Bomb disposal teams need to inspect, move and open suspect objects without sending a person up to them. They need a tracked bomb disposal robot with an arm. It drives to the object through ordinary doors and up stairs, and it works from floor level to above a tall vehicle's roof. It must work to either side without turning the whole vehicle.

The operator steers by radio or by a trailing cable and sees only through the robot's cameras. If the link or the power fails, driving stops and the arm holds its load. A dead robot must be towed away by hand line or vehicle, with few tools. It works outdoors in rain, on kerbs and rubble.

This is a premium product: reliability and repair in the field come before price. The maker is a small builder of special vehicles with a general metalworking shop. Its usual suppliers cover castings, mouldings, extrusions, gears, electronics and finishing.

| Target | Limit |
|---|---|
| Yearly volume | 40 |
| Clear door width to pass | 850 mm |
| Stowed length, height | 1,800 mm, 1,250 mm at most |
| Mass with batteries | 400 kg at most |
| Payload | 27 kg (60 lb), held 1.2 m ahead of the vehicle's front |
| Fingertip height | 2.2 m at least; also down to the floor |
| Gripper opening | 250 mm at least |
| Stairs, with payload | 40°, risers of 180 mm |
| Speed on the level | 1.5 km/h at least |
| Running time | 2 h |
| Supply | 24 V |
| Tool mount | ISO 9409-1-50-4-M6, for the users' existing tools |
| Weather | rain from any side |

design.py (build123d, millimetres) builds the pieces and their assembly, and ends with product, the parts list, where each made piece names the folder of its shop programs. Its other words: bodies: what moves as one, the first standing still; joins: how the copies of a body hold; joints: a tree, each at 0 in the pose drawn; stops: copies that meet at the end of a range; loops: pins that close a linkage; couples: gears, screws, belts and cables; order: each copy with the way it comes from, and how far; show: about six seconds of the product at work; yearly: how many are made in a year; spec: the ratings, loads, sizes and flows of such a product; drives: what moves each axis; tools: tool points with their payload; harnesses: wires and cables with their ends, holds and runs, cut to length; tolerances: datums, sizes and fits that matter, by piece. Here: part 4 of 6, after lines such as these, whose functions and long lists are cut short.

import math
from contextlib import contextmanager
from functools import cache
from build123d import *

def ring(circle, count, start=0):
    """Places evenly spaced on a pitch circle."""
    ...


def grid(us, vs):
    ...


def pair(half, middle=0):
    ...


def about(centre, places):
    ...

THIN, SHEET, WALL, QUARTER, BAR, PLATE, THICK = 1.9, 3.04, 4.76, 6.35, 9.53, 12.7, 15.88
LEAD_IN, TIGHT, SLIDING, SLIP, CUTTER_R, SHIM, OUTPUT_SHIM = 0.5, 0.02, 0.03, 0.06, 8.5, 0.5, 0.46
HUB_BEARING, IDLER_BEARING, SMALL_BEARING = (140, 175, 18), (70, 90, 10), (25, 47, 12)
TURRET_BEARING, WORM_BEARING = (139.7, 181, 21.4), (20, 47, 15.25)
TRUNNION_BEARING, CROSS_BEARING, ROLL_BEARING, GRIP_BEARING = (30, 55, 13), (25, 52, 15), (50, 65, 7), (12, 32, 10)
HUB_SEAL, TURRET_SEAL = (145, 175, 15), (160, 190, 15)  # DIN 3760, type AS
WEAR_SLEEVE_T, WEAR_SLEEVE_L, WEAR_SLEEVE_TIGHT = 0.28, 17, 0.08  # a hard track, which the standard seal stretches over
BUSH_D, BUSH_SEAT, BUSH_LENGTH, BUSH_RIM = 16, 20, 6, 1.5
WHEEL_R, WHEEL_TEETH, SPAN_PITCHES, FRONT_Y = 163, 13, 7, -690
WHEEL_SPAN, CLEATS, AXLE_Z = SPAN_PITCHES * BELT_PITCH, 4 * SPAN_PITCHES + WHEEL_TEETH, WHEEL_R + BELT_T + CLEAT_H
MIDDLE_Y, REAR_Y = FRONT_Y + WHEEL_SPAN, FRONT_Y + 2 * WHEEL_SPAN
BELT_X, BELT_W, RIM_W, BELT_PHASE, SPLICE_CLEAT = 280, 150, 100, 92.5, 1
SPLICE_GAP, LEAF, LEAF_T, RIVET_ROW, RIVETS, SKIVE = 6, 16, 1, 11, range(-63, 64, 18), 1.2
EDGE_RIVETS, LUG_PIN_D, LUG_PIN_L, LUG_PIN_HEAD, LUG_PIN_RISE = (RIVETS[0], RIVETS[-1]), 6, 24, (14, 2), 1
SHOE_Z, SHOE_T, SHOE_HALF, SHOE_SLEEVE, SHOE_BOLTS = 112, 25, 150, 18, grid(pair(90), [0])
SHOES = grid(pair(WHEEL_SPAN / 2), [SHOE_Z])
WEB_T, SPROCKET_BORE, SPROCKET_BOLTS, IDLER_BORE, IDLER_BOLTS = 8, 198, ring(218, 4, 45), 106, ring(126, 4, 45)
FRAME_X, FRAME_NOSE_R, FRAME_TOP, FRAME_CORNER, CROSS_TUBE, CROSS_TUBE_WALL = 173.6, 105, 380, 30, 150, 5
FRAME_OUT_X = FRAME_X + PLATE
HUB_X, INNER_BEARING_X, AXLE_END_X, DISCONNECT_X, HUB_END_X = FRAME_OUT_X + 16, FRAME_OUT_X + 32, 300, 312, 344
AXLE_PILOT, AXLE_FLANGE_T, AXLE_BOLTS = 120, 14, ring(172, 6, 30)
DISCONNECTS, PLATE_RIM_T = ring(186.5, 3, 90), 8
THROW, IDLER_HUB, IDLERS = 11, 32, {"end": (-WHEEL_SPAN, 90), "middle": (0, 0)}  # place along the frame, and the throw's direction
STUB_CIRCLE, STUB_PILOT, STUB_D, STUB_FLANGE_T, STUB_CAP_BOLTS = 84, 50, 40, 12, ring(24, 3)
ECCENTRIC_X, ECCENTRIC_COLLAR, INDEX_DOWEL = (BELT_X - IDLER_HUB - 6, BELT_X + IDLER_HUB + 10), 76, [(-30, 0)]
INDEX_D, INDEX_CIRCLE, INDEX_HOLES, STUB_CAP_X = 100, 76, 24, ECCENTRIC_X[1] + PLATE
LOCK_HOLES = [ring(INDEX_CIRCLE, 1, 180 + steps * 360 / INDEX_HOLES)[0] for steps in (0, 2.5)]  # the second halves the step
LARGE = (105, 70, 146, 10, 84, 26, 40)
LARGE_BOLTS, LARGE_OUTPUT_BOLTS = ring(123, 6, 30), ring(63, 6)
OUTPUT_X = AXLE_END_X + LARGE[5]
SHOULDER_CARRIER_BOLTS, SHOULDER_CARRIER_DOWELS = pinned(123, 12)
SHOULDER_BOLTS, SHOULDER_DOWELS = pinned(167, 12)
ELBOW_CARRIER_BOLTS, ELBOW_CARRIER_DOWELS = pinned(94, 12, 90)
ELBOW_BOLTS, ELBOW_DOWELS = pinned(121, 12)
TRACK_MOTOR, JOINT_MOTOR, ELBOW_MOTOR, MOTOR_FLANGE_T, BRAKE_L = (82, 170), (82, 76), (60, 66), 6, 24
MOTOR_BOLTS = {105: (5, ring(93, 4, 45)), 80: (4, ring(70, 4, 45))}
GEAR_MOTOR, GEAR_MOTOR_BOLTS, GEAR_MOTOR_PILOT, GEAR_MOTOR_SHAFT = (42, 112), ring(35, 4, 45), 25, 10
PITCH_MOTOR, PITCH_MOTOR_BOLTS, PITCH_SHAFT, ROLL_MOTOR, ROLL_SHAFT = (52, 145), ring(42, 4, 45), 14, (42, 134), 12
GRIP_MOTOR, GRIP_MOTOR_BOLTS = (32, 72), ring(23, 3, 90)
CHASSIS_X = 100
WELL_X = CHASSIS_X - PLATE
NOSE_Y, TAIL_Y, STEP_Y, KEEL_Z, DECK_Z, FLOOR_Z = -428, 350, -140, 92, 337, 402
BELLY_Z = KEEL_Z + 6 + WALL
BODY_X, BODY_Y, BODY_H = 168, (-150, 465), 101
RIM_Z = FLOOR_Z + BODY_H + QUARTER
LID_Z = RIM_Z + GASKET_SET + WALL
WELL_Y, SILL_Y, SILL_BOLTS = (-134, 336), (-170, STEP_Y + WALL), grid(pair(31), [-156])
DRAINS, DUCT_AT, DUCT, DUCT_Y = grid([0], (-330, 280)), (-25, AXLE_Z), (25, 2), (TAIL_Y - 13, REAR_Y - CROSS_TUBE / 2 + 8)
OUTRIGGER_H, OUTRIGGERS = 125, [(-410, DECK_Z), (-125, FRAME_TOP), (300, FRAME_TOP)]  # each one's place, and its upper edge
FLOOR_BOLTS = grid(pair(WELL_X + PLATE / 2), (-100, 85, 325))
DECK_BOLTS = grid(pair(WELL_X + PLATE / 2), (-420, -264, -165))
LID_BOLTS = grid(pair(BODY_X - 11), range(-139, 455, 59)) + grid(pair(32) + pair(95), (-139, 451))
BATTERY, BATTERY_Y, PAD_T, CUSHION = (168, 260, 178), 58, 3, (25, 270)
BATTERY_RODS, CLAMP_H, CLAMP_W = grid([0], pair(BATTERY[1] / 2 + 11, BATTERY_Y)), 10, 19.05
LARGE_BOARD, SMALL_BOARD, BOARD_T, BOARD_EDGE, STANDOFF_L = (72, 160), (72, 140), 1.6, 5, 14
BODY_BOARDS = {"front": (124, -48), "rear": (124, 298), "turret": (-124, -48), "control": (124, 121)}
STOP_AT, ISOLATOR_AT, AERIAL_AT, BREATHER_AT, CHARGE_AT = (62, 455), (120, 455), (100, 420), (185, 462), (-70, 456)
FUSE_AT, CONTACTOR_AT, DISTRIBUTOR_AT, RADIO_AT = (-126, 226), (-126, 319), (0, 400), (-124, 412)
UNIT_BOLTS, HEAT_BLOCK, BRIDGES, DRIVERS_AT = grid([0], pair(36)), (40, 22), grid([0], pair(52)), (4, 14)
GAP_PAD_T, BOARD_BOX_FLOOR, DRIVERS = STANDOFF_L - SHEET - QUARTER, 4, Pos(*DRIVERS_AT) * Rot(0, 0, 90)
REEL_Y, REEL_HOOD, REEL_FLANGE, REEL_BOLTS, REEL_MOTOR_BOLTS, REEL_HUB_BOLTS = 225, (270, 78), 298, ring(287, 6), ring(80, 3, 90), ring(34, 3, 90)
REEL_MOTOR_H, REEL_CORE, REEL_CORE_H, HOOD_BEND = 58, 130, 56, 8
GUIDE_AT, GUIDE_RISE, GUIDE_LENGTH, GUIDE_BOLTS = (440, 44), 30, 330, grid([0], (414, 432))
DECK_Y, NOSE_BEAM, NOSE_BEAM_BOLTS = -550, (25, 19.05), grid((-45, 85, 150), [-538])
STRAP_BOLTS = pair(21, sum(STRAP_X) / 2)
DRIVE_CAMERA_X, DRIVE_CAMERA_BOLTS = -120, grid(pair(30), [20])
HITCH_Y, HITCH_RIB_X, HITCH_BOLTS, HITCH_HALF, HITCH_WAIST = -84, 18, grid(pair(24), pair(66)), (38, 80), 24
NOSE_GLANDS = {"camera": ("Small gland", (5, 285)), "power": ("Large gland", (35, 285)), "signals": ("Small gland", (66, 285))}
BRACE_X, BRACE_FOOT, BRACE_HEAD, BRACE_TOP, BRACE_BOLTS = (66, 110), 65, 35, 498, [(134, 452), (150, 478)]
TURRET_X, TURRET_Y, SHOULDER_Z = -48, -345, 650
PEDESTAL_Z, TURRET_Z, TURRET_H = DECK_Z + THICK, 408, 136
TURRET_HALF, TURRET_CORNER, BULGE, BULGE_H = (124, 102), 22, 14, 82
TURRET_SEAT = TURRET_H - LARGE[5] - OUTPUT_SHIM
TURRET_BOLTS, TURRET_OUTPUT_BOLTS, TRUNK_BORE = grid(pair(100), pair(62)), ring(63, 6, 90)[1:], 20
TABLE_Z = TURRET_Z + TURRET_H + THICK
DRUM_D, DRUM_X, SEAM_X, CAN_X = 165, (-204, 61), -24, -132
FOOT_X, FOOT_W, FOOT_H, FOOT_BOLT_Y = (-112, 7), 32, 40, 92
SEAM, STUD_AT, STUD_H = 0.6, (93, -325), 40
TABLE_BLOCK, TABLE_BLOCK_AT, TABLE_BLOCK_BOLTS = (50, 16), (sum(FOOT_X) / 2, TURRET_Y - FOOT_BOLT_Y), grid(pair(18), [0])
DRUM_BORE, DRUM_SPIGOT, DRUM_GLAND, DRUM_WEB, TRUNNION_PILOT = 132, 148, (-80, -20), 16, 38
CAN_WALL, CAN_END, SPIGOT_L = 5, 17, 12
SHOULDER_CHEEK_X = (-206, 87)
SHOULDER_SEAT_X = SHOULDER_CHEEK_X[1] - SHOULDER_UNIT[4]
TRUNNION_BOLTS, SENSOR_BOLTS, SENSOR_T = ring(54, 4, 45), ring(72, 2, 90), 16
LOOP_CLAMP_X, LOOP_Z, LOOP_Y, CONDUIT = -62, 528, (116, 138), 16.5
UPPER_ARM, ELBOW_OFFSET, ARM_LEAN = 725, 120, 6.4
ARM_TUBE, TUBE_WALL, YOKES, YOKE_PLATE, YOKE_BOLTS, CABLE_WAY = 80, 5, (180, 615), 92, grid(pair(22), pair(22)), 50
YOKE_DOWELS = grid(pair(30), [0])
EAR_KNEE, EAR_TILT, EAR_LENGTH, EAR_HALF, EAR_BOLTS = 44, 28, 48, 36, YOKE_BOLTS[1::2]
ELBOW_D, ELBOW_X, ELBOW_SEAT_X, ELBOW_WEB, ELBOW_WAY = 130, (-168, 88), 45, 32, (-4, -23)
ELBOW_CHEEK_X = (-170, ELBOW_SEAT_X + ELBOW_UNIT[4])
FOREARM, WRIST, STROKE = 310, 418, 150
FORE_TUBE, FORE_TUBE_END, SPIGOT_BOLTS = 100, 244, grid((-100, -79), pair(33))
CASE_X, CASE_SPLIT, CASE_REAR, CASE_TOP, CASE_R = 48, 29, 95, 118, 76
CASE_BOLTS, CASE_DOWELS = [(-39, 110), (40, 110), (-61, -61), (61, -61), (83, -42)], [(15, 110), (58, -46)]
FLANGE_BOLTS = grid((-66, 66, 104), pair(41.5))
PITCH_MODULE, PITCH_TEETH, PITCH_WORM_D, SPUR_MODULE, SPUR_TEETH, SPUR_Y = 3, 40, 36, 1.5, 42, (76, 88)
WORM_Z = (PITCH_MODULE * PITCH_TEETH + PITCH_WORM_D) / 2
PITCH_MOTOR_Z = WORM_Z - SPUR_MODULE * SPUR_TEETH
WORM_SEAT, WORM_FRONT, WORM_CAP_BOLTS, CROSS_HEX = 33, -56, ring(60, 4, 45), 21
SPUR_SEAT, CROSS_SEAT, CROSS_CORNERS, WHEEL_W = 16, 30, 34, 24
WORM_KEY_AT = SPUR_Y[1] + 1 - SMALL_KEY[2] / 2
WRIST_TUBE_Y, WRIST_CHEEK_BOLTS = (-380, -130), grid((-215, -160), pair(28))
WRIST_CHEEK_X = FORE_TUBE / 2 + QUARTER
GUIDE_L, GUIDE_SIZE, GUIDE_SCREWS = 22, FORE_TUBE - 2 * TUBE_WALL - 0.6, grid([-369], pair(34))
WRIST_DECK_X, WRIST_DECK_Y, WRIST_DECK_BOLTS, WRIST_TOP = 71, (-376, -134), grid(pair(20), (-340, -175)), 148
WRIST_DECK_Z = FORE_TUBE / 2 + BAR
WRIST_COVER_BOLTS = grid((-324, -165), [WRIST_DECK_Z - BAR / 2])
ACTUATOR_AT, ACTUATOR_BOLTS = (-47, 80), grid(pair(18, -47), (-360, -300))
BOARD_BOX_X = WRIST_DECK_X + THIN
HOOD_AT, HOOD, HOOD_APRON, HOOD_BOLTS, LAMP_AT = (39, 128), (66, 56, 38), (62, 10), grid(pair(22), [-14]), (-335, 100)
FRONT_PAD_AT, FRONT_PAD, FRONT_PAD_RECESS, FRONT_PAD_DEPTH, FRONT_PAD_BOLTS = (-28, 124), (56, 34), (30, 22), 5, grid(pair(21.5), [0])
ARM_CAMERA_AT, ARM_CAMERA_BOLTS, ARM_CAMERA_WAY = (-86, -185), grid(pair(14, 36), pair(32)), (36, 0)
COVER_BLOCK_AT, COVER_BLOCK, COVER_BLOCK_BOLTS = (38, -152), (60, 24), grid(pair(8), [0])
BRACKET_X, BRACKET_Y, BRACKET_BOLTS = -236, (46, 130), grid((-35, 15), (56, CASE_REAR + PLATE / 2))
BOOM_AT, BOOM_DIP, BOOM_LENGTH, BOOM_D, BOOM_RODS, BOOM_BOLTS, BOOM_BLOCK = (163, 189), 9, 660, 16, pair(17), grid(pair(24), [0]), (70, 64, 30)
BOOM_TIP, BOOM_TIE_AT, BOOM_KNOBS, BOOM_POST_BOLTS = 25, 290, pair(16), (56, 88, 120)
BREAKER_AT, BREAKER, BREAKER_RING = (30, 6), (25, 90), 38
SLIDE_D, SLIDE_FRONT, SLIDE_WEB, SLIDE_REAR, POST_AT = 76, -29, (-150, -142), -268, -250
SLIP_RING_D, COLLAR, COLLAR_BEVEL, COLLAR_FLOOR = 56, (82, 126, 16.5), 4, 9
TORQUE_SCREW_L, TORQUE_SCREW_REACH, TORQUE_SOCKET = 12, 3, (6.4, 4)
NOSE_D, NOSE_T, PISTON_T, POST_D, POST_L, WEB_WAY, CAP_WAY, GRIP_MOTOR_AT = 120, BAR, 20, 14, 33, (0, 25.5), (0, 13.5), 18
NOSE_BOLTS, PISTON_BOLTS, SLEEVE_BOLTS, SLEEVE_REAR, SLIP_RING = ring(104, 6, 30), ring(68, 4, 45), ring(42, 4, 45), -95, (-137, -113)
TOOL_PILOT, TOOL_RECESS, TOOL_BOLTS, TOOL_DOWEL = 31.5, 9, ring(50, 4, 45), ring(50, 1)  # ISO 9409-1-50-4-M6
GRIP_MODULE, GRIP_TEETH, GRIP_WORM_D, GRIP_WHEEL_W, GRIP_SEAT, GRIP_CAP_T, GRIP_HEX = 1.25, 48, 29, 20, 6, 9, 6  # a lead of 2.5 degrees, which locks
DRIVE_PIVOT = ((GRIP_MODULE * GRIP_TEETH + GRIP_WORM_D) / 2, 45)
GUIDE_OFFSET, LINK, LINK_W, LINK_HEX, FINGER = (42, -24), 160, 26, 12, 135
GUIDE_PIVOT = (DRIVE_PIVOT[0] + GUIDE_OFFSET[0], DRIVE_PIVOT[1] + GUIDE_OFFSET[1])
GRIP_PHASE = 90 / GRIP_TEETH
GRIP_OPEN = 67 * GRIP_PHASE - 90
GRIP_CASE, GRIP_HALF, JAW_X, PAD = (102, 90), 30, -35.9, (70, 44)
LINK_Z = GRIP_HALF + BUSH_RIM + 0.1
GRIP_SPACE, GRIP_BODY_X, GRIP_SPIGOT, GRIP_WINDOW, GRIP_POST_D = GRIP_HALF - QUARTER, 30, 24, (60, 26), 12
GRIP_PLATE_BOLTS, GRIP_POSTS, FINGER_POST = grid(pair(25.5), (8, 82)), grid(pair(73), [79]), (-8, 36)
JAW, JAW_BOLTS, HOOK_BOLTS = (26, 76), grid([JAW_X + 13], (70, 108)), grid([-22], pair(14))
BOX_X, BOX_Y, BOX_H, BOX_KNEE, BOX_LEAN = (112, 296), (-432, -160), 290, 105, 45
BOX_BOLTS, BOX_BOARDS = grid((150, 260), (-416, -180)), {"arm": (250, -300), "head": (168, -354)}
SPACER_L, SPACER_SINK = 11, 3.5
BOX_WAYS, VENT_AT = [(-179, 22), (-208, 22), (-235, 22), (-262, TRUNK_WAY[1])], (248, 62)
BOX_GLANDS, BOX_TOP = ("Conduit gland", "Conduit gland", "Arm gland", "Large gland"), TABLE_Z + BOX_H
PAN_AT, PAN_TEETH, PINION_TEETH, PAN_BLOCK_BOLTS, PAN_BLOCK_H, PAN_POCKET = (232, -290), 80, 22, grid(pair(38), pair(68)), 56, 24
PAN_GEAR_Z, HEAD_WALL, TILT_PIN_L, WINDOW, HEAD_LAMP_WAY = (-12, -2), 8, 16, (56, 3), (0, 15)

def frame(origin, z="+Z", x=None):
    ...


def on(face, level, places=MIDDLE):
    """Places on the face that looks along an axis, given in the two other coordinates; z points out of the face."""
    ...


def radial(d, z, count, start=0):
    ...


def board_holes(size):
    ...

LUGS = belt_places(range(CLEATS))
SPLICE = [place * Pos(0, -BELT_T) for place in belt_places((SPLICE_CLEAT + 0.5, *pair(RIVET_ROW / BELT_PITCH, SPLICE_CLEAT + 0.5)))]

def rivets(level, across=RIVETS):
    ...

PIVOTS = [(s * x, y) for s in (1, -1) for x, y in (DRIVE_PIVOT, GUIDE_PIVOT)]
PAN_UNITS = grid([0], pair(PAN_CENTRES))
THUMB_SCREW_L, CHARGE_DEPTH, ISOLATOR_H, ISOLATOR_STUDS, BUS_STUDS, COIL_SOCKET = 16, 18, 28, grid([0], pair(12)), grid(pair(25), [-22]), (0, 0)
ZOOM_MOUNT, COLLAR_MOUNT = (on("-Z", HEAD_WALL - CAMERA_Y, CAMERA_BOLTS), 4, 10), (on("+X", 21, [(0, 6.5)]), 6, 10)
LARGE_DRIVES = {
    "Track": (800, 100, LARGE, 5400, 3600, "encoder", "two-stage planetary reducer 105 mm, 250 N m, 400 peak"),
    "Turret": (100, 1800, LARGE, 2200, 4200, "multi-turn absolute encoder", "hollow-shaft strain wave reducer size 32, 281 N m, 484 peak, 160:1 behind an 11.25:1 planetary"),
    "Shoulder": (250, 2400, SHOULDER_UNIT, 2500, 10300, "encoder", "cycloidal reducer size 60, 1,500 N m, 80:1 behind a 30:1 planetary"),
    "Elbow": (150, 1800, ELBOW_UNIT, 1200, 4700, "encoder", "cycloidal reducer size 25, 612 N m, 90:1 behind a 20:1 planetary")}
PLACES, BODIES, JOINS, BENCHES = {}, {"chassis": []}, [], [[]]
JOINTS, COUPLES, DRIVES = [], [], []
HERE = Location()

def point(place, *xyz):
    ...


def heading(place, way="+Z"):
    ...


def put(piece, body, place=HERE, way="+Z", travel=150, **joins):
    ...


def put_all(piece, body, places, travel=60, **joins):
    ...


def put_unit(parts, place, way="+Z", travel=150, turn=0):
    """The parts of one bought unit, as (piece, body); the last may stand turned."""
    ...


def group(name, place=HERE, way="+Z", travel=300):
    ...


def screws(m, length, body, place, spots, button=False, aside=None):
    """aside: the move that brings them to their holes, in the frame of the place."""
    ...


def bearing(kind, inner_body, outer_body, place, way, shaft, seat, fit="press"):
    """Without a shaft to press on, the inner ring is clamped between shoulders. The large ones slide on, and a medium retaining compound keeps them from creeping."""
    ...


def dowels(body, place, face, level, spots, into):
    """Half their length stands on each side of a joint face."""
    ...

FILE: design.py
def diamond_pin(piece, body, place, level, spots, into, head_down=False):
    """The reducer's pilot centres the joint, so the pin's head bears along the pitch circle only."""
    (x, y), = spots
    middle = place * Pos(x, y, level) * Rot(0, 0, math.degrees(math.atan2(y, x))) * Rot(180 * head_down, 0, 0)
    put(piece, body, middle, "-Z" if head_down else "+Z", 60, press=into)


def next_copy(piece):
    return f"{piece}-{len(PLACES.get(piece, [])) + 1}"


def placed(name):
    piece, _, k = name.rpartition("-")
    return PLACES[piece][int(k) - 1]


def joint(name, parent, child, place, axis=None, kind="hinge", **more):
    JOINTS.append({"name": name, "type": kind, "on": parent, "moves": child, "at": point(place, 0, 0, 0), "axis": axis or heading(place), **more})


def drive(name, by, rated, peak, speed, brake=True):
    DRIVES.append({"joint": name, "by": by, "rated": rated, "peak": peak, "speed": speed, "brake": brake})


def large_drive(kind, name, fixed, moving, place, axis, rated, peak, turn=0):
    """A motor with its brake on a reducer, put into its seat."""
    _, ratio, size, *_ = LARGE_DRIVES[kind]
    rear, (m, bolts), rotor_body = place * Pos(0, 0, -size[1]), MOTOR_BOLTS[size[0]], name + " rotor"
    with group(name + " drive", place):
        _, sun, output = put_unit([(kind + " reducer", fixed), (kind + " sun", rotor_body), (kind + " output", moving)], place, turn=turn)
        motor, _, rotor = put_unit([(kind + " motor", fixed), (kind + " brake", fixed), (kind + " rotor", rotor_body)], rear, "-Z")
        screws(m, 16, fixed, rear, on("-Z", -MOTOR_FLANGE_T, bolts))
    if size == LARGE:
        screws(8, 25, fixed, place, on("+Z", size[3], LARGE_BOLTS))
    joint(rotor_body, fixed, rotor_body, rear, axis)
    COUPLES.append({"follows": rotor_body, "drive": name, "ratio": ratio, "between": [sun, output], "unit": True})
    JOINS.append([sun, rotor, "press"])
    drive(name, [motor, rotor], rated, peak, 18000 / ratio)
    return output


def standoffs(body, place, size, sheet):
    for spot in on("+Z", 0, board_holes(size)):
        put("Standoff", body, place * spot, "-Z", 30, press=sheet)


def heat_path(body, place, sheet):
    """Leads each bridge's heat into the floor under its board."""
    for spot in on("+Z", 0, BRIDGES):
        put("Thick gap pad", body, up(place * spot, QUARTER), glue=put("Heat block", body, place * spot, travel=40, glue=sheet), travel=40)


def board(piece, body, place, size, way="+Z"):
    put(piece, body, place * Pos(0, 0, STANDOFF_L), way)
    screws(3, 8, body, place, on("+Z", STANDOFF_L + BOARD_T, board_holes(size)))


def tie_mounts(carrier, body, way="+Z"):
    for name, place in TIES[carrier].items():
        TIE_MOUNTS[name] = put("Tie mount", body, place, way, 20, glue=carrier), place


def up(place, z):
    return place * Pos(0, 0, z)


ACROSS, UPRIGHT, FLIP = [1, 0, 0], [0, 0, 1], Rot(180, 0, 0)
SIDES = {"right": Pos(0, MIDDLE_Y), "left": Pos(0, MIDDLE_Y) * Rot(0, 0, 180)}  # x points outward, and y toward the driven wheel


def axis_frame(side, y, angle=0):
    """z points outward along a wheel's axis; x is turned up by the angle."""
    return SIDES[side] * frame((0, y, AXLE_Z), "+X", (0, *ring(2, 1, angle)[0]))


def wheel_frame(side, y):
    """x points at the pocket that a lug lies in."""
    return axis_frame(side, y, BELT_PHASE if side == "right" else 180 - BELT_PHASE)


def flat(x, y=0, z=0):
    """A frame for outlines that are seen from the side."""
    return frame((x, y, z), "+X")


def build_chassis():
    belly = put("Belly", "chassis")
    for x, y in BATTERY_RODS:
        put("Battery stop", "chassis", Pos(x, y, BELLY_Z), weld=belly)
    sides = [put("Chassis side", "chassis", flat(x), way, weld=belly) for x, way in ((WELL_X, "+Z"), (-CHASSIS_X, "-Z"))]
    sill = put("Deck sill", "chassis", Pos(0, 0, DECK_Z - BAR), weld=sides)
    riser = put("Riser", "chassis", frame((0, STEP_Y + WALL, DECK_Z), "-Y"), weld=[*sides, sill])
    right, left = ([put("Outrigger", "chassis", frame((x, y + PLATE / 2, top), "-Y"), way, weld=side) for y, top in OUTRIGGERS] for side, x, way in zip(sides, (CHASSIS_X, -FRAME_X), ("+X", "-X")))
    first = put("Side frame", "chassis", SIDES["right"] * flat(FRAME_X), weld=right)
    duct = put("Cable duct", "chassis", on("+Y", DUCT_Y[0], [DUCT_AT])[0], weld=belly)
    rear = put("Rear tube", "chassis", flat(0, REAR_Y, AXLE_Z), "+X", weld=[first, duct])
    front = put("Cross tube", "chassis", FRONT_TUBE, "-X", weld=first)
    beam = put("Nose beam", "chassis", Pos(0, 0, DECK_Z - NOSE_BEAM[1]), weld=first)
    put("Side frame", "chassis", SIDES["left"] * flat(FRAME_X), weld=[*left, rear, front, beam])
    put("Deck strap", "chassis", STRAP, "+Y", weld=[front, beam])
    pad = frame((0, FRONT_Y + HITCH_Y, AXLE_Z), "-Y")
    put("Hitch pad", "chassis", pad, weld=[put("Hitch rib", "chassis", up(FRONT_TUBE, x - QUARTER / 2), "-X", weld=front) for x in pair(HITCH_RIB_X)])
    put_unit([("Pintle hook", "chassis"), ("Pintle latch", "chassis")], up(pad, PLATE))
    screws(10, 20, "chassis", pad, on("+Z", PLATE + 10, HITCH_BOLTS))
    tie_mounts(riser, "chassis")
    put_all("Drain valve", "chassis", on("-Z", BELLY_Z - WALL, DRAINS))
    for name, place in [*NOSE_EXITS.items(), *TUBE_EXITS.items()]:
        put(NOSE_GLANDS[name][0], "chassis", place, travel=30)
    tie_mounts(sides[0], "chassis")
    for side, face, x in zip(sides, ("-X", "+X"), (WELL_X, -WELL_X)):
        put_all("Battery cushion", "chassis", on(face, x, grid(pair(55, BATTERY_Y), [(BELLY_Z + FLOOR_Z) / 2])), glue=side)


def driven_wheel(side):
    name, hub, still, turning = f"{side} track", f"{side} drive wheel", axis_frame(side, WHEEL_SPAN), wheel_frame(side, WHEEL_SPAN)
    housing = put("Axle housing", "chassis", still)
    screws(8, 16, "chassis", still, on("+Z", FRAME_OUT_X + AXLE_FLANGE_T - 8.5, AXLE_BOLTS))
    put("Hub wear sleeve", "chassis", up(still, FRAME_OUT_X + AXLE_FLANGE_T), travel=200, press=housing)
    with group(hub, still):
        shell = put("Wheel hub", hub, turning)
        bearing("Hub", "chassis", hub, up(still, INNER_BEARING_X), "-Z", housing, shell, "glue")
        bearing("Hub", "chassis", hub, up(still, AXLE_END_X - HUB_BEARING[2]), "+Z", housing, shell, "glue")
        put("Hub seal", hub, up(still, HUB_X), "-Z", press=shell)
        wheel = put("Drive sprocket", hub, up(turning, BELT_X))
        screws(8, 20, hub, turning, on("+Z", BELT_X + WEB_T / 2, SPROCKET_BOLTS))
    joint(name, "chassis", hub, up(still, BELT_X), ACROSS)
    turn = BELT_PHASE if side == "right" else 180 - BELT_PHASE
    large_drive("Track", name, "chassis", hub, up(still, AXLE_END_X), ACROSS, 234, 350, turn)
    put("Output shim", hub, up(turning, OUTPUT_X))
    put("Drive plate", hub, turning)
    screws(10, 25, hub, turning, on("+Z", HUB_END_X - 10.5, LARGE_OUTPUT_BOLTS))
    put_all("Disconnect bolt", hub, [turning * s for s in on("+Z", DISCONNECT_X + PLATE_RIM_T, DISCONNECTS)])
    return wheel


def idler_wheel(name, side, y, angle):
    still, turning = axis_frame(side, y, angle), wheel_frame(side, y)
    stub = still * Pos(THROW, 0)
    put("Stub axle", "chassis", stub)
    screws(8, 25, "chassis", stub, on("+Z", FRAME_OUT_X + STUB_FLANGE_T, ring(STUB_CIRCLE, 6)))
    with group(name, still):
        hub, eccentric = put("Idler hub", name, up(turning, BELT_X)), next_copy("Eccentric")
        bearing("Idler", "chassis", name, up(still, BELT_X - IDLER_HUB), "-Z", eccentric, hub)
        bearing("Idler", "chassis", name, up(still, BELT_X + IDLER_HUB - IDLER_BEARING[2]), "+Z", eccentric, hub)
        put("Eccentric", "chassis", still, "-Z")
        dowels("chassis", stub, "+Z", ECCENTRIC_X[1], INDEX_DOWEL, eccentric)
        wheel = put("Idler sprocket", name, up(turning, BELT_X))
        screws(8, 20, name, turning, on("+Z", BELT_X + WEB_T / 2, IDLER_BOLTS))
    put("Stub spacer", "chassis", up(still, BELT_X + IDLER_HUB))
    put("Index plate", "chassis", up(stub, ECCENTRIC_X[1]))
    put("Stub cap", "chassis", up(stub, STUB_CAP_X))
    screws(8, 20, "chassis", stub, on("+Z", STUB_CAP_X + QUARTER, STUB_CAP_BOLTS))
    screws(6, 16, "chassis", stub, on("+Z", STUB_CAP_X + QUARTER, LOCK_HOLES[:1]))
    joint(name, "chassis", name, up(still, BELT_X), ACROSS)
    return wheel


def build_track(side, sign):
    for at in SHOES:
        shoe, outer = SIDES[side] * flat(0, *at), BELT_X + SHOE_T / 2
        put_all("Shoe post", "chassis", [shoe * s for s in on("+Z", FRAME_OUT_X, SHOE_BOLTS)])
        put("Track shoe", "chassis", up(shoe, outer - SHOE_T))
        put_all("Large washer", "chassis", [shoe * s for s in on("+Z", outer, SHOE_BOLTS)])
        screws(10, 120, "chassis", shoe, on("+Z", outer + 2.5, SHOE_BOLTS))
    driver = driven_wheel(side)
    wheels = {f"{side} {name} wheel": idler_wheel(f"{side} {name} wheel", side, *at) for name, at in IDLERS.items()}
    place = flat(sign * BELT_X, MIDDLE_Y, AXLE_Z)
    band = put("Track belt", "chassis", place, {"in_place": "wound"})
    plates = put_all("Lacing plate", "chassis", [place * row * Rot(0, 90 - 90 * sign, 0) for row in SPLICE[1:]], 200)
    put("Lacing", "chassis", place, tuple(heading(SPLICE[0], "-Y")), 40, crimp=[band, *plates])  # its rivets are clinched
    for k, plate in enumerate(plates):
        put_all("Edge rivet", "chassis", [place * spot for spot in rivets(-LEAF_T, EDGE_RIVETS)[2 * k:2 * k + 2]], 30, crimp=plate)
    put_all("Lug pin", "chassis", [place * lug * on("+Z" if sign > 0 else "-Z", sign * BELT_W / 2, [(0, LUG_PIN_RISE)])[0] for lug in LUGS], 50, press=band)
    COUPLES.extend({"follows": name, "drive": f"{side} track", "between": [wheel, driver], "belt": band} for name, wheel in wheels.items())


def build_body():
    floor = Pos(0, 0, FLOOR_Z)
    with group("body"):
        tub = put("Body tub", "chassis", floor)
        put("Body rim", "chassis", up(floor, BODY_H), weld=tub)
        put("Side panel", "chassis", frame((BODY_X, 95, FLOOR_Z + BODY_H / 2 + 2), "+X"), weld=tub)
        for name, at in BODY_BOARDS.items():
            standoffs("chassis", floor * Pos(*at), LARGE_BOARD, tub)
            if name != "control":
                heat_path("chassis", floor * Pos(*at, SHEET), tub)
        for piece, at in (("Radio", RADIO_AT), ("Contactor", CONTACTOR_AT), ("Main fuse", FUSE_AT), ("Distributor", DISTRIBUTOR_AT)):
            put(piece, "chassis", floor * Pos(*at, SHEET), [(0, 0, 20), (20, -20, 0), (0, 0, 120)])
            screws(5, 12, "chassis", floor, on("-Z", 0, about(at, UNIT_BOLTS)), button=True)
        put("Stop button", "chassis", STOP)
        put("Panel nut", "chassis", up(STOP, -SHEET - 5), "-Z", 45)
        put("Isolator", "chassis", ISOLATOR, [(0, 0, -60), (0, -120, 0)])
        put("Panel nut", "chassis", up(ISOLATOR, SHEET), travel=45)
        for piece, place in (("Vent cap", on("-X", -BODY_X, [BREATHER_AT])[0]), ("Charge socket", on("+Y", BODY_Y[1], [CHARGE_AT])[0])):
            put(piece, "chassis", place)
            put("Panel nut", "chassis", up(place, -SHEET - 5), "-Z", 20)
        tie_mounts(tub, "chassis")
    screws(6, 16, "chassis", floor, on("+Z", SHEET, FLOOR_BOLTS))
    screws(6, 12, "chassis", HERE, on("+Y", BODY_Y[0] + SHEET, BRACE_BOLTS), button=True, aside=(-150, 150, 160))
    for name, (x, y) in BODY_BOARDS.items():
        place = floor * Pos(x, y) * Rot(0, 0, 180 * (x < 0))
        board("Control board" if name == "control" else "Drive board", "chassis", place, LARGE_BOARD, [(0, 0, 4), (-15, 0, 0), (0, 0, 150)])


def fit_batteries():
    for k in range(2):
        z = BELLY_Z + k * (BATTERY[2] + PAD_T)
        with group(f"battery {k + 1}", travel=400):
            battery = put("Battery", "chassis", Pos(0, BATTERY_Y, z + PAD_T) * Rot(0, 0, 180 * k))
            put("Battery pad", "chassis", Pos(0, BATTERY_Y, z), "-Z", glue=battery)
    put_all("Battery rod", "chassis", on("+Z", BELLY_Z + 385.6, BATTERY_RODS), 400)
    put("Battery clamp", "chassis", frame((-CLAMP_W / 2, BATTERY_Y, z + PAD_T + BATTERY[2]), "+X"), "+Y")
    put_all("Battery nut", "chassis", on("+Z", z + PAD_T + BATTERY[2] + CLAMP_H, BATTERY_RODS))


def close_body():
    reel, guide = Pos(0, REEL_Y, LID_Z), frame((0, GUIDE_AT[0], LID_Z + GUIDE_AT[1]), "+X")
    put("Lid gasket", "chassis", Pos(0, 0, RIM_Z), "+Y", 700)
    with group("lid", HERE, [(0, 0, 30), (0, 700, 0)]):
        tie_mounts(put("Body lid", "chassis", Pos(0, 0, LID_Z - WALL)), "chassis")
        motor = put_unit([("Reel motor", "chassis"), ("Reel motor shaft", "reel")], reel)
        screws(5, 12, "chassis", reel, on("-Z", -WALL, REEL_MOTOR_BOLTS), button=True)
        with group("reel"):
            core = put("Reel core", "reel", up(reel, REEL_MOTOR_H))
            put("Reel cheek", "reel", up(reel, REEL_MOTOR_H), weld=core)
            put("Reel cheek", "reel", up(reel, REEL_MOTOR_H - REEL_CORE_H + 10), "-Z", weld=core)
        screws(5, 16, "reel", reel, on("+Z", REEL_MOTOR_H + 6, REEL_HUB_BOLTS))
        put("Reel hood", "chassis", up(reel, REEL_HOOD[1]) * FLIP, "-Z")
        screws(4, 6, "chassis", reel, on("+Z", THIN, REEL_BOLTS))
        put("Guide bracket", "chassis", guide, "+Y")
        screws(6, 12, "chassis", HERE, on("-Z", LID_Z - WALL, GUIDE_BOLTS))
        put("Guide tube", "chassis", guide * Rot(0, 0, GUIDE_RISE) * on("+X", -5)[0])
        put("Set screw", "chassis", up(guide, 18), travel=20)
        put("Aerial", "chassis", Pos(*AERIAL_AT, LID_Z))
        put("Stud nut", "chassis", Pos(*AERIAL_AT, LID_Z - WALL - 5), "-Z")
    for side in (-1, 1):
        screws(5, 12, "chassis", HERE, on("+Z", LID_Z, [b for b in LID_BOLTS if b[0] * side > 0]), button=True, aside=(350 * side, 0, 0))
    joint("reel", "chassis", "reel", reel)
    drive("reel", motor, 4, 8, 360, False)


def build_turret():
    top = up(TURRET, TURRET_H)
    with group("turret"):
        deck = put("Turret deck", "chassis", Pos(0, TURRET_Y, DECK_Z))
        uprights = [put("Brace upright", "chassis", flat(x), "+Y", weld=deck) for x in BRACE_X]
        put("Brace gusset", "chassis", frame((0, BODY_Y[0], 0), "-Y"), "+Y", weld=[deck, uprights[1]])
        pedestal = put("Pedestal", "chassis", TURRET)
        screws(8, 25, "chassis", TURRET, on("-Z", DECK_Z + 8.5 - TURRET_Z, LARGE_BOLTS))
        put("Turret wear sleeve", "chassis", up(TURRET, TURRET_SEAL[2] - LEAD_IN - WEAR_SLEEVE_L), press=pedestal)
    screws(8, 25, "chassis", HERE, on("+Z", PEDESTAL_Z - 8.5, DECK_BOLTS))
    screws(8, 16, "chassis", HERE, on("+Z", PEDESTAL_Z - 8.5, SILL_BOLTS))
    screws(8, 20, "chassis", HERE, on("+Z", PEDESTAL_Z - 8.5, NOSE_BEAM_BOLTS))
    screws(5, 16, "chassis", STRAP, on("+Z", WALL, grid(STRAP_BOLTS, [DECK_Z + THICK / 2])), button=True)
    camera = Pos(DRIVE_CAMERA_X, DECK_Y, PEDESTAL_Z)
    put("Drive camera", "chassis", camera)
    screws(5, 16, "chassis", camera, on("+Z", 5, DRIVE_CAMERA_BOLTS), button=True)
    put("Lashing stud", "chassis", Pos(*STUD_AT, PEDESTAL_Z))
    screws(8, 45, "chassis", HERE, on("+Z", PEDESTAL_Z + STUD_H - 8.5, [STUD_AT]))
    with group("turret housing"):
        housing = put("Turret housing", "turret", TURRET)
        bearing("Turret", "chassis", "turret", up(TURRET, TURRET_SEAL[2] + 2), "-Z", pedestal, housing, "glue")
        bearing("Turret", "chassis", "turret", up(TURRET, TURRET_SEAT - SHIM - TURRET_BEARING[2]), "+Z", pedestal, housing, "glue")
        put("Turret seal", "turret", TURRET, "-Z", press=housing)
        clamp = frame((TURRET_X + LOOP_CLAMP_X - PLATE / 2, TURRET_Y, LOOP_Z), "+X")
        put("Loop clamp", "turret", clamp, "+X")
        screws(5, 20, "turret", clamp, on("+X", TURRET_HALF[1] + 12, grid((-18, -34), [PLATE / 2])))
    put("Turret shim", "chassis", up(TURRET, TURRET_SEAT - SHIM))
    joint("turret", "chassis", "turret", top, range=[-90, 90])
    large_drive("Turret", "turret", "chassis", "turret", up(TURRET, TURRET_SEAT), UPRIGHT, 280, 480, 30)
    put("Output shim", "turret", up(top, -OUTPUT_SHIM) * Rot(0, 0, 30))
    put("Trunk seal", "turret", TRUNK_SEAL, press="Turret output-1")
    put("Turret table", "turret", top)
    screws(10, 25, "turret", top, on("+Z", THICK - 9, TURRET_BOLTS + TURRET_OUTPUT_BOLTS))
    guard = Pos(*TABLE_BLOCK_AT, TABLE_Z)
    put("Table block", "turret", guard)
    screws(5, 25, "turret", guard, on("+Z", THICK, TABLE_BLOCK_BOLTS))


def close_drum(name, piece, body, moving, place, d, length, start):
    """The can with its angle sensor and trunnion bearing."""
    trunnion = next_copy("Trunnion")
    with group(name + " can", place, "-Z"):
        can = put(piece, body, place)
        bearing("Trunnion", moving, body, place, "-Z", trunnion, can)  # the trunnion is a push fit and floats
        _, rotor = put_unit([("Angle sensor", body), ("Sensor rotor", moving)], up(place, CAN_END))
        screws(4, 10, body, place, on("+Z", CAN_END + 3, SENSOR_BOLTS))
    JOINS.append([rotor, trunnion, "press"])
    for spot in radial(d, length - SPIGOT_L / 2, 3, start):
        screws(4, 12, body, place, [spot], button=True)


def trunnion(place):
    put("Trunnion", "upper arm", place)
    screws(5, 16, "upper arm", place, on("+Z", 6, TRUNNION_BOLTS))
    put("Blanking plug", "upper arm", up(place, 6), travel=30)


def build_shoulder():
    body, (left, right) = "upper arm", SHOULDER_CHEEK_X
    with group("shoulder"):
        case = put("Shoulder gear case", "turret", DRUM)
        joint("shoulder", "turret", body, up(DRUM, TURRET_X), range=[-6, 194])
        diamond_pin("Shoulder diamond pin", "turret", DRUM, SHOULDER_SEAT_X, SHOULDER_CARRIER_DOWELS, case)
        large_drive("Shoulder", "shoulder", "turret", body, up(DRUM, SHOULDER_SEAT_X), ACROSS, 1200, 1400, ARM_LEAN)
        screws(8, 30, "turret", DRUM, on("-Z", SHOULDER_SEAT_X - DRUM_WEB, SHOULDER_CARRIER_BOLTS))
        put("Shoulder motor case", "turret", DRUM, "-Z", 200)
        put("Arm gland", "turret", DRUM_EXIT)
        close_drum("shoulder", "Shoulder can", "turret", body, up(DRUM, DRUM_X[0]), DRUM_D, CAN_X - DRUM_X[0], -10)
        cheek = put("Shoulder drive cheek", body, up(ARM, right))
        diamond_pin("Shoulder diamond pin", body, ARM, right, SHOULDER_DOWELS, cheek, head_down=True)
        screws(8, 30, body, ARM, on("+Z", right + PLATE, SHOULDER_BOLTS))
    screws(10, 55, "turret", HERE, on("+Z", TABLE_Z + FOOT_H, grid(FOOT_X, pair(FOOT_BOLT_Y, TURRET_Y))))
    with group(body, ARM, "+Y"):
        tube = put("Arm tube", body, ARM * frame((0, 0, TURRET_X), "+X"))
        for piece, along, turn, xs in (("Shoulder yoke tube", YOKES[0], 0, SHOULDER_CHEEK_X), ("Elbow yoke tube", YOKES[1], 180, [x + TURRET_X for x in ELBOW_CHEEK_X])):
            yoke = put(piece, body, ARM * Pos(along, 0, TURRET_X) * Rot(0, 0, turn), "-X", weld=tube)
            put("Yoke plate", body, ARM * Pos(along, 0, xs[0]), "-Z", weld=yoke)
            put("Yoke plate", body, ARM * Pos(along, 0, xs[1] - PLATE), weld=yoke)
        put("Tool socket", body, TOOL_SOCKET)
    put_all("Yoke dowel", body, [ARM * s for s in on("+Z", right - 12, about((YOKES[0], 0), YOKE_DOWELS))], press="Yoke plate-2")
    screws(10, 25, body, ARM, on("+Z", right + PLATE, about((YOKES[0], 0), YOKE_BOLTS)))
    put("Shoulder free cheek", body, up(ARM, left - PLATE), "-Z")
    screws(10, 25, body, ARM, on("-Z", left - PLATE, about((YOKES[0], 0), YOKE_BOLTS[::2])))
    put("Loop ear", body, EAR)
    screws(10, 30, body, EAR, on("+Z", WALL, EAR_BOLTS))
    trunnion(up(ARM, left - PLATE) * FLIP)


def build_elbow():
    body, (left, right) = "upper arm", ELBOW_CHEEK_X
    yoke = about((YOKES[1] - UPPER_ARM, -ELBOW_OFFSET), YOKE_BOLTS)
    with group("elbow", ELBOW, [(0, 0, 1), (0, 300, 0)]):
        case = put("Elbow case", "forearm", ELBOW)
        joint("elbow", body, "forearm", ELBOW, [-1, 0, 0], range=[-3, 267])
        diamond_pin("Elbow diamond pin", "forearm", ELBOW, ELBOW_SEAT_X, ELBOW_CARRIER_DOWELS, case)
        large_drive("Elbow", "elbow", "forearm", body, up(ELBOW, ELBOW_SEAT_X), ACROSS, 550, 612, ARM_LEAN)
        screws(6, 45, "forearm", ELBOW, on("-Z", ELBOW_SEAT_X - ELBOW_WEB, ELBOW_CARRIER_BOLTS))
        tie_mounts("Elbow motor-1", "forearm", [(0, 0, 3), (-70, 0, 0)])
        close_drum("elbow", "Elbow can", "forearm", body, up(ELBOW, ELBOW_X[0]), ELBOW_D, -ELBOW_SEAT_X - ELBOW_X[0], 0)
        cheek = put("Elbow drive cheek", body, up(CHEEKS, right))
        diamond_pin("Elbow diamond pin", body, CHEEKS, right, ELBOW_DOWELS, cheek, head_down=True)
        screws(6, 25, body, CHEEKS, on("+Z", right + PLATE, ELBOW_BOLTS))
    put_all("Yoke dowel", body, [ARM * s for s in on("+Z", TURRET_X + right - 12, about((YOKES[1], 0), YOKE_DOWELS))], press="Yoke plate-4")
    screws(10, 25, body, CHEEKS, on("+Z", right + PLATE, yoke))
    put("Elbow free cheek", body, up(CHEEKS, left - PLATE), "-Z")
    screws(10, 25, body, CHEEKS, on("-Z", left - PLATE, yoke))
    trunnion(up(CHEEKS, left - PLATE) * FLIP)
    put("Large gland", body, YOKE_EXIT, travel=60)

def build_forearm():
    body, flange = "forearm", WRIST_AXIS * frame((CASE_REAR, 0, 0), "+X")
    motor, worm = flange * Pos(PITCH_MOTOR_Z, 0, PLATE) * FLIP, WRIST_AXIS * frame((0, WORM_Z, 0), "+X", "-Y")
    with group(body, HERE, "-Y", 60):
        tube = put("Forearm tube", body, WRIST_AXIS)
        put("Forearm flange", body, flange, "-Z", weld=tube)
        put("Plug box", body, WRIST_ORIGIN, "+X", weld=tube)
        unit = put_unit([("Pitch motor", body), ("Pitch motor shaft", "pitch motor")], motor, "-Z", 200, 180 / SPUR_TEETH)
        screws(5, 16, body, motor, on("+Z", 7, PITCH_MOTOR_BOLTS))
        pinion = put("Motor gear", "pitch motor", up(motor, CASE_REAR + PLATE - SPUR_Y[1]) * Rot(0, 0, 180 / SPUR_TEETH), glue=unit[1])  # keyed, with retaining compound
        put("Large gland", body, FORE_ENTRY)
        put("Arm gland", body, FORE_EXIT, travel=30)
    for face, x in zip(("-Z", "+Z"), pair(FORE_TUBE / 2)):
        screws(8, 16, body, ELBOW, on(face, x, SPIGOT_BOLTS), button=True)
    with group("pitch gearbox", HERE, [(0, -40, 0), (0, 0, 300)]):
        case = put("Pitch case", body, WRIST_AXIS)
        bearing("Cross", "wrist", body, up(WRIST_AXIS, -CASE_SPLIT - CROSS_BEARING[2]), "+Z", "Cross shaft-1", case)
        bearing("Worm", "pitch worm", body, up(worm, WORM_SEAT), "-Z", "Pitch worm-1", case)  # both cups are push fits, which the shim sets
        with group("pitch wheel", WRIST_AXIS):
            shaft = put("Cross shaft", "wrist", WRIST_AXIS)
            wheel = put("Pitch wheel", "wrist", WRIST_AXIS, glue=shaft)  # on a hexagon, with retaining compound
        screw = put("Pitch worm", "pitch worm", worm, {"from": heading(worm, "-Z"), "travel": 160, "lead": math.pi * PITCH_MODULE, "at": point(worm, 0, 0, 0)})
        bearing("Worm", "pitch worm", body, up(worm, -WORM_SEAT - WORM_BEARING[2]), "-Z", screw, case)
        cap = WRIST_AXIS * frame((WORM_FRONT, WORM_Z, 0), "-X")
        put("Worm shim", body, up(worm, -WORM_SEAT - WORM_BEARING[2] - SHIM), "-Z")
        put("Worm cap", body, cap)
        screws(5, 12, body, cap, on("+Z", 5, WORM_CAP_BOLTS), button=True)
        put("Small key", "pitch worm", worm * Pos(SPUR_SEAT / 2, 0, WORM_KEY_AT), [(7, 0, 0), (0, 0, 60)], press=screw)
        gear = put("Worm gear", "pitch worm", up(worm, SPUR_Y[0]), glue=screw)
        put_all("Case dowel", body, [WRIST_AXIS * s for s in on("+Z", CASE_SPLIT - 11, CASE_DOWELS)], press=case)
        with group("pitch cover", WRIST_AXIS):
            cover = put("Pitch cover", body, WRIST_AXIS)
            bearing("Cross", "wrist", body, up(WRIST_AXIS, CASE_SPLIT), "-Z", shaft, cover)
            _, rotor = put_unit([("Angle sensor", body), ("Sensor rotor", "wrist")], up(WRIST_AXIS, CASE_SPLIT) * FLIP)
            screws(4, 10, body, WRIST_AXIS, on("-Z", CASE_SPLIT - 3, SENSOR_BOLTS))
        JOINS.append([rotor, shaft, "press"])
        screws(5, 25, body, WRIST_AXIS, on("+Z", CASE_X - 5.5, CASE_BOLTS))
    screws(6, 25, body, flange, on("+Z", PLATE, FLANGE_BOLTS))
    joint("wrist pitch", body, "wrist", WRIST_AXIS, range=[-90, 90])
    joint("pitch worm", body, "pitch worm", worm)
    joint("pitch motor", body, "pitch motor", motor)
    COUPLES.append({"follows": "pitch worm", "drive": "wrist pitch", "ratio": PITCH_TEETH, "between": [screw, wheel]})
    COUPLES.append({"follows": "pitch motor", "drive": "pitch worm", "ratio": 1, "between": [pinion, gear]})
    drive("wrist pitch", unit, 400, 480, 4)  # 25 N m through 40:1 at 40%


def build_wrist():
    body, half, outside = "wrist", FORE_TUBE / 2, WRIST_CHEEK_X + BAR
    deck, box = WRIST_ORIGIN * frame((0, 0, half), "+Z", "+Y"), up(WRIST_AXIS, BOARD_BOX_X)
    with group(body, WRIST_AXIS, "+Z", 40):
        tube = put("Wrist tube", body, WRIST_AXIS)
        put("Cheek pad", body, up(WRIST_AXIS, half), weld=tube)
        put("Cheek pad", body, up(WRIST_AXIS, -WRIST_CHEEK_X), "-Z", weld=tube)
        with group("slide", TOOL):
            slide = put("Slide", "slide", TOOL)
            roll = put_unit([("Roll motor", "slide"), ("Roll motor shaft", "hand")], up(TOOL, SLIDE_WEB[0]), "-Z", 200)
            screws(4, 16, "slide", TOOL, on("+Z", SLIDE_WEB[1], GEAR_MOTOR_BOLTS))
            with group("roll sleeve", TOOL):
                spindle = put("Roll sleeve", "hand", TOOL)
                grip = put_unit([("Grip motor", "hand"), ("Grip motor shaft", "grip worm")], up(TOOL, -GRIP_MOTOR_AT), "-Z")
                screws(3, 8, "hand", TOOL, on("+Z", 2.5 - GRIP_MOTOR_AT, GRIP_MOTOR_BOLTS))
                with group("nose ring", TOOL, "-Z"):
                    nose = put("Nose ring", "slide", up(TOOL, SLIDE_FRONT))
                    put("Roll seal", "slide", up(TOOL, SLIDE_FRONT + NOSE_T) * FLIP, "-Z", press=nose)
                bearing("Roll", "hand", "slide", up(TOOL, SLIDE_FRONT - ROLL_BEARING[2]), "-Z", spindle, slide)  # both are push fits in the slide
                put("Roll spacer", "hand", up(TOOL, SLEEVE_REAR + ROLL_BEARING[2]), "-Z")
                bearing("Roll", "hand", "slide", up(TOOL, SLEEVE_REAR), "-Z", spindle, slide)
                cap = put("Sleeve cap", "hand", TOOL, "-Z")
                screws(4, 16, "hand", TOOL, on("-Z", SLEEVE_REAR - 6, SLEEVE_BOLTS))
                _, rotor = put_unit([("Slip ring", "slide"), ("Slip ring rotor", "hand")], up(TOOL, SLIP_RING[0]), "-Z")
                JOINS.append([rotor, cap, "glue"])  # retaining compound
            put("Wrist collar", "slide", up(TOOL, SLIDE_FRONT + NOSE_T))
            screws(5, 25, "slide", TOOL, on("+Z", SLIDE_FRONT + NOSE_T + COLLAR_FLOOR, NOSE_BOLTS))
            put("Torque screw", "slide", TOOL * on("-Y", TORQUE_SCREW_REACH - SLIP_RING_D / 2 - TORQUE_SCREW_L, [(0, sum(SLIP_RING) / 2)])[0])
            put("Front guide", body, up(TOOL, -WRIST - WRIST_TUBE_Y[0]), "-Z", 300)
            piston = up(TOOL, SLIDE_REAR) * FLIP
            put("Rear guide", "slide", piston)
            screws(4, 25, "slide", piston, on("+Z", PISTON_T - 4.5, PISTON_BOLTS))
        for face, x in (("+Z", half), ("-Z", -half)):
            screws(5, 16, body, WRIST_AXIS, on(face, x, GUIDE_SCREWS), button=True)
        put("Grommet", "slide", up(POST, POST_L - 8), press=put("Cable post", "slide", POST, press=slide))
        put("Wrist cheek", body, up(WRIST_AXIS, WRIST_CHEEK_X))
        screws(8, 20, body, WRIST_AXIS, on("+Z", outside, WRIST_CHEEK_BOLTS), button=True)
    put("Wrist cheek", body, up(WRIST_AXIS, -outside), "-Z", 30)
    screws(8, 20, body, WRIST_AXIS, on("-Z", -outside, WRIST_CHEEK_BOLTS), button=True)
    for end in on("+Z", outside) + on("-Z", -outside):
        put("Large washer", body, WRIST_AXIS * end)
        screws(10, 20, body, WRIST_AXIS, [up(end, 2.5)])
    put("Wrist deck", body, deck)
    screws(5, 10, body, WRIST_ORIGIN, on("+Z", WRIST_DECK_Z - 4.5, WRIST_DECK_BOLTS), button=True)
    rod = TOOL * Pos(*ACTUATOR_AT, SLIDE_FRONT)
    push = put_unit([("Actuator", body), ("Actuator rod", "slide")], rod, "+Y")
    screws(6, 12, body, WRIST_ORIGIN, on("+Z", WRIST_DECK_Z + 5, ACTUATOR_BOLTS))
    screws(6, 20, "slide", rod, on("+Z", NOSE_T))
    with group("wrist cover"):
        tie_mounts(put("Wrist cover", body, WRIST_ORIGIN * frame((0, 0, WRIST_TOP), "-Z", "-X")), body)
        put("Camera hood", body, HOOD_FRAME)
        screws(4, 10, body, HOOD_FRAME, on("-Z", -THIN, HOOD_BOLTS))
        pad = HOOD_FRAME * Pos(FRONT_PAD_AT[0] - HOOD_AT[0], FRONT_PAD_AT[1] - HOOD_AT[1])
        put("Front pad", body, pad)
        screws(4, 10, body, pad, on("-Z", -THIN, FRONT_PAD_BOLTS))
        put("Grip camera", body, up(HOOD_FRAME, 10))
        put("Arm camera", body, ARM_CAMERA)
        screws(5, 10, body, ARM_CAMERA, on("-Z", -THIN, ARM_CAMERA_BOLTS), button=True)
        mount = WRIST_ORIGIN * Pos(*COVER_BLOCK_AT, WRIST_TOP)
        put("Cover block", body, mount)
        screws(5, 10, body, mount, on("-Z", -THIN, COVER_BLOCK_BOLTS), button=True)
        put("Lamp bracket", body, LAMP_FRAME)
        put("Arm lamp", body, up(LAMP_FRAME, SHEET))
        put("Stud nut", body, up(LAMP_FRAME, -THIN - 5), "-Z", 20)
    screws(5, 16, body, WRIST_AXIS, on("-Z", -BOARD_BOX_X - SHEET, WRIST_COVER_BOLTS[:1]), button=True)
    screws(5, 12, body, WRIST_AXIS, on("-Z", -BOARD_BOX_X, WRIST_COVER_BOLTS[1:]), button=True)
    with group("board box", box):
        standoffs(body, WRIST_BOARD, SMALL_BOARD, put("Board box", body, box))
        put("Thick gap pad", body, up(WRIST_BOARD * DRIVERS, STANDOFF_L - GAP_PAD_T), travel=60, glue="Board box-1")
        put("Arm gland", body, BOX_ENTRY)
        put("Barrier gland", body, COVER_ENTRY)
    screws(5, 16, body, box, on("+Z", BOARD_BOX_FLOOR, WRIST_COVER_BOLTS), button=True)
    board("Servo board", body, WRIST_BOARD, SMALL_BOARD)
    joint("extension", body, "slide", TOOL, kind="slide", range=[0, STROKE])
    joint("wrist roll", "slide", "hand", TOOL)
    drive("extension", push, 1000, 1200, 15)  # the payload and the guides' friction ask 770; its screw holds it, not a brake
    drive("wrist roll", roll, 20, 30, 45)
    drive("grip", grip, 70, 100, 5)  # 220 N at each jaw, and the board limits the current at the ends of travel; the worm holds it, not a brake


def build_gripper():
    worm = HAND * frame((0, DRIVE_PIVOT[1], 0), "+Y", "-X")
    jaws = {"left": 1, "right": -1}
    link_frame = lambda s, pivot: HAND * Pos(s * pivot[0], pivot[1]) * Rot(0, 0, 90 - s * GRIP_OPEN)
    with group("gripper", TOOL):
        case = put("Grip case", "hand", HAND)
        screw = put("Grip worm", "grip worm", worm)
        bearing("Grip", "grip worm", "hand", up(TOOL, GRIP_SEAT), "-Z", screw, case)  # face to face, each takes the thrust of one way; both are push fits in the case
        bearing("Grip", "grip worm", "hand", up(TOOL, GRIP_CASE[1] - GRIP_SEAT - GRIP_BEARING[2]), "+Z", screw, case)
        put("Grip pilot", "hand", TOOL, "-Z", press=case)
        put_all("Tool dowel", "hand", [TOOL * s for s in on("-Z", 8.5, TOOL_DOWEL)], press=case)
        put("Grip shim", "hand", up(TOOL, GRIP_CASE[1] - GRIP_SEAT))
        put("Grip cap", "hand", up(TOOL, GRIP_CASE[1]), press=case)
        for jaw, s in jaws.items():
            body, keyed = jaw + " drive link", link_frame(s, DRIVE_PIVOT) * Rot(0, 0, GRIP_PHASE)
            with group(jaw + " grip wheel", HAND, (s, 0, 0), 60):
                shaft = put("Wheel shaft", body, keyed)
                put("Long key", body, keyed * Pos(BUSH_D / 2, 0), "+X", press=shaft)
                put("Grip wheel", body, keyed, glue=shaft)  # retaining compound
        for name, face in (("lower", HAND * Rot(0, 180, 0)), ("upper", HAND)):
            with group(name + " grip plate", face, travel=60):
                plate = put("Grip plate", "hand", up(face, GRIP_SPACE))
                put_all("Bush", "hand", [face * s for s in on("+Z", GRIP_HALF, PIVOTS)], press=plate)
            if name == "lower":
                put_all("Grip post", "hand", [HAND * Pos(*at) for at in GRIP_POSTS])
            screws(4, 16, "hand", face, on("+Z", GRIP_HALF - 4.2, GRIP_PLATE_BOLTS + GRIP_POSTS))
        for jaw, s in jaws.items():
            finger, links = jaw + " finger", {"Drive link": link_frame(s, DRIVE_PIVOT), "Guide link": link_frame(s, GUIDE_PIVOT)}
            place = links["Drive link"] * Pos(LINK, 0) * Rot(0, 0, s * GRIP_OPEN - 90) * Rot(0, 90 - 90 * s, 0)
            put("Finger pin", jaw + " guide link", links["Guide link"])
            for piece, at in links.items():
                put(piece, f"{jaw} {piece.lower()}", up(at, -LINK_Z - BAR), "-Z")
                put("Finger pin", f"{jaw} {piece.lower()}", at * Pos(LINK, 0))
            with group(finger):
                block_name = put("Finger jaw", finger, place)
                for face, z, level in (("-Z", -GRIP_HALF, -GRIP_HALF), ("+Z", GRIP_HALF, GRIP_SPACE)):
                    with group(f"{finger} plate {face}", place, face, 60):
                        plate = put("Finger plate", finger, up(place, level))
                        put_all("Bush", finger, [place * spot for spot in on(face, z, [(0, 0), GUIDE_OFFSET])], press=plate)
                    screws(6, 16, finger, place, on(face, z, JAW_BOLTS), button=True)
                    if z < 0:
                        put("Grip post", finger, place * Pos(*FINGER_POST))
                    screws(4, 16, finger, place, on(face, z, [FINGER_POST]), button=True)
                put("Finger pad", finger, place * frame((JAW_X, FINGER - PAD[0] / 2 - 3, 0), "-X"), glue=block_name)
                if jaw == "right":
                    put("Finger hook", finger, place * on("+Y", FINGER)[0])
                    screws(5, 16, finger, place, on("+Y", FINGER + WALL, HOOK_BOLTS), button=True)
            for piece, at in links.items():
                body = f"{jaw} {piece.lower()}"
                put(piece, body, up(at, LINK_Z))
                for face, z in (("+Z", LINK_Z + BAR), ("-Z", -LINK_Z - BAR)):
                    ends = on(face, z, [(0, 0), (LINK, 0)])
                    put_all("Link washer", body, [at * end for end in ends])
                    screws(8, 16, body, at, [up(end, 2) for end in ends], button=True)
            limits = {"range": [round(GRIP_OPEN - 62, 1), round(GRIP_OPEN + 1.9, 1)]} if s > 0 else {}
            joint("grip" if s > 0 else "right drive link", "hand", jaw + " drive link", links["Drive link"], **limits)
            joint(jaw + " guide link", "hand", jaw + " guide link", links["Guide link"])
            joint(finger, jaw + " drive link", finger, links["Drive link"] * Pos(LINK, 0))
            LOOPS.append({"between": [finger, jaw + " guide link"], "at": point(links["Guide link"], LINK, 0, 0), "axis": UPRIGHT})
    screws(6, 110, "hand", TOOL, on("+Z", GRIP_CASE[1] + GRIP_CAP_T, TOOL_BOLTS))
    joint("grip worm", "hand", "grip worm", worm)
    COUPLES.append({"follows": "grip worm", "drive": "grip", "ratio": GRIP_TEETH, "between": [screw, "Grip wheel-1"]})
    COUPLES.append({"follows": "right drive link", "drive": "grip worm", "ratio": -1 / GRIP_TEETH, "between": ["Grip wheel-2", screw]})


def build_boom():
    body, boom = "forearm", WRIST_ORIGIN * frame((BRACKET_X, *BOOM_AT), "+X") * Rot(0, 0, BOOM_DIP)
    with group("boom"):
        put("Boom bracket", body, up(WRIST_ORIGIN, CASE_TOP))
        put("Boom post", body, up(WRIST_AXIS, BRACKET_X), "+Y")
        screws(6, 20, body, WRIST_ORIGIN, on("-Z", CASE_TOP, grid([BRACKET_X + PLATE / 2], BOOM_POST_BOLTS)))
        clamp, pinch = boom * frame((0, 0, -BOOM_BLOCK[2] / 2), "+X", "-Z"), BOOM_RODS[1] + BOOM_D / 2
        tie_block, tip = up(clamp, -BOOM_TIE_AT), up(clamp, (BOOM_BLOCK[0] + BOOM_TIP) / 2 - BOOM_LENGTH)
        put("Boom clamp", body, clamp, "+X")
        screws(8, 25, body, boom, on("+Z", PLATE, BOOM_BOLTS))
        put_all("Boom rod", body, [clamp * s for s in on("-Z", BOOM_BLOCK[0] / 2, grid([0], BOOM_RODS))], 100)
        put_all("Thumb screw", body, [clamp * s for s in on("+Y", pinch + THUMB_SCREW_L, grid([0], BOOM_KNOBS))], 20)
        put("Set screw", body, clamp * on("-Y", -pinch - 8)[0], travel=20)
        for piece, place in (("Boom tie", tie_block), ("Boom tip", tip)):
            put(piece, body, place, "-Z", BOOM_LENGTH - BOOM_TIE_AT)
            for face, y in zip(("-Y", "+Y"), pair(pinch + 8)):
                put("Set screw", body, place * on(face, y)[0], travel=20)
        put("Window breaker", body, tip * Pos(*BREAKER_AT), "-Z")
        put("Set screw", body, tip * on("+X", BREAKER_AT[0] + BREAKER[0] / 2 + 8, [(BREAKER_AT[1], 0)])[0], travel=20)
    screws(6, 16, body, WRIST_ORIGIN, on("+Z", CASE_TOP + BAR - 3.5, BRACKET_BOLTS), button=True)


def build_side_box():
    body, table = "turret", Pos(0, 0, TABLE_Z)
    side = lambda x: frame((x, 0, TABLE_Z), "+X")
    with group("side box", HERE, "+X"):
        shell = put("Box shell", body, table)
        floor = put("Box floor", body, table, "-Z", weld=shell)
        back = put("Box back", body, frame((0, BOX_Y[1], TABLE_Z), "-Y"), "-Z", weld=[shell, floor])
        wall = put("Box wall", body, side(BOX_X[0]), "-Z", weld=[shell, floor, back])
        put("Box rim", body, side(BOX_X[1] - QUARTER), weld=[shell, floor, back])
        for piece, place in zip(BOX_GLANDS, BOX_EXITS):
            put(piece, body, place, travel=60)
        tie_mounts(wall, body)
        heat_path(body, table * Pos(*BOX_BOARDS["arm"], QUARTER), floor)
        for name, piece, size, turn, shift in (("head", "Servo board", SMALL_BOARD, 180, 20), ("arm", "Drive board", LARGE_BOARD, 0, 5)):
            place = table * Pos(*BOX_BOARDS[name], QUARTER) * Rot(0, 0, turn)
            with group(name + " board", HERE, [(0, 0, 30), (0, shift, 0), (250, 0, 0)]):
                put(piece, body, up(place, SPACER_L))
                put_all("Board spacer", body, [place * s for s in on("-Z", SPACER_L, board_holes(size))])
                screws(3, 6, body, place, on("+Z", SPACER_L + BOARD_T, board_holes(size)))
            screws(3, 8, body, place, on("-Z", SPACER_SINK - QUARTER, board_holes(size)))
        vent = table * on("-Y", BOX_Y[0], [VENT_AT])[0]
        put("Vent cap", body, vent)
        put("Panel nut", body, up(vent, -WALL - 5), "-Z", 20)
        with group("pan unit", HERE, [(0, 0, -25), (200, 0, 0)]):
            seat = put("Pan block", body, PAN)
            for piece, at in zip(("Pan sensor", "Pan motor"), PAN_UNITS):
                place, shaft = PAN * Pos(*at, -PAN_POCKET - 8), piece.lower()
                unit = put_unit([(piece, body), (piece + " shaft", shaft)], place, "-Z")
                screws(4, 16, body, place, on("+Z", 8, GEAR_MOTOR_BOLTS))
                pinion = put("Pan pinion", shaft, PAN * Pos(*at, PAN_GEAR_Z[0]), glue=unit[1])
                joint(shaft, body, shaft, place)
                COUPLES.append({"follows": shaft, "drive": "pan", "ratio": -PAN_TEETH / PINION_TEETH, "between": [pinion, "Pan spindle-1"]})
            with group("pan spindle", PAN):
                spindle = put("Pan spindle", "head", PAN)
                bearing("Small", "head", body, up(PAN, -PAN_POCKET - SMALL_BEARING[2]), "-Z", spindle, seat)
            bearing("Small", "head", body, up(PAN, -PAN_BLOCK_H), "-Z", spindle, seat)
            collar = up(PAN, -PAN_BLOCK_H) * FLIP
            put("Shaft collar", "head", collar)
            put("Set screw", "head", collar * up(COLLAR_MOUNT[0][0], -0.5))
        screws(5, 16, body, PAN, on("+Z", WALL, PAN_BLOCK_BOLTS), button=True)
        put("Pan seal", body, up(PAN, WALL) * FLIP, "-Z", press=shell)
        joint("pan", body, "head", PAN, range=[-180, 180])
        drive("pan", unit, 5, 10, 30, False)
        build_head()
    screws(6, 16, body, table, on("-Z", 6.5 - THICK, BOX_BOLTS), aside=(250, 0, 0))
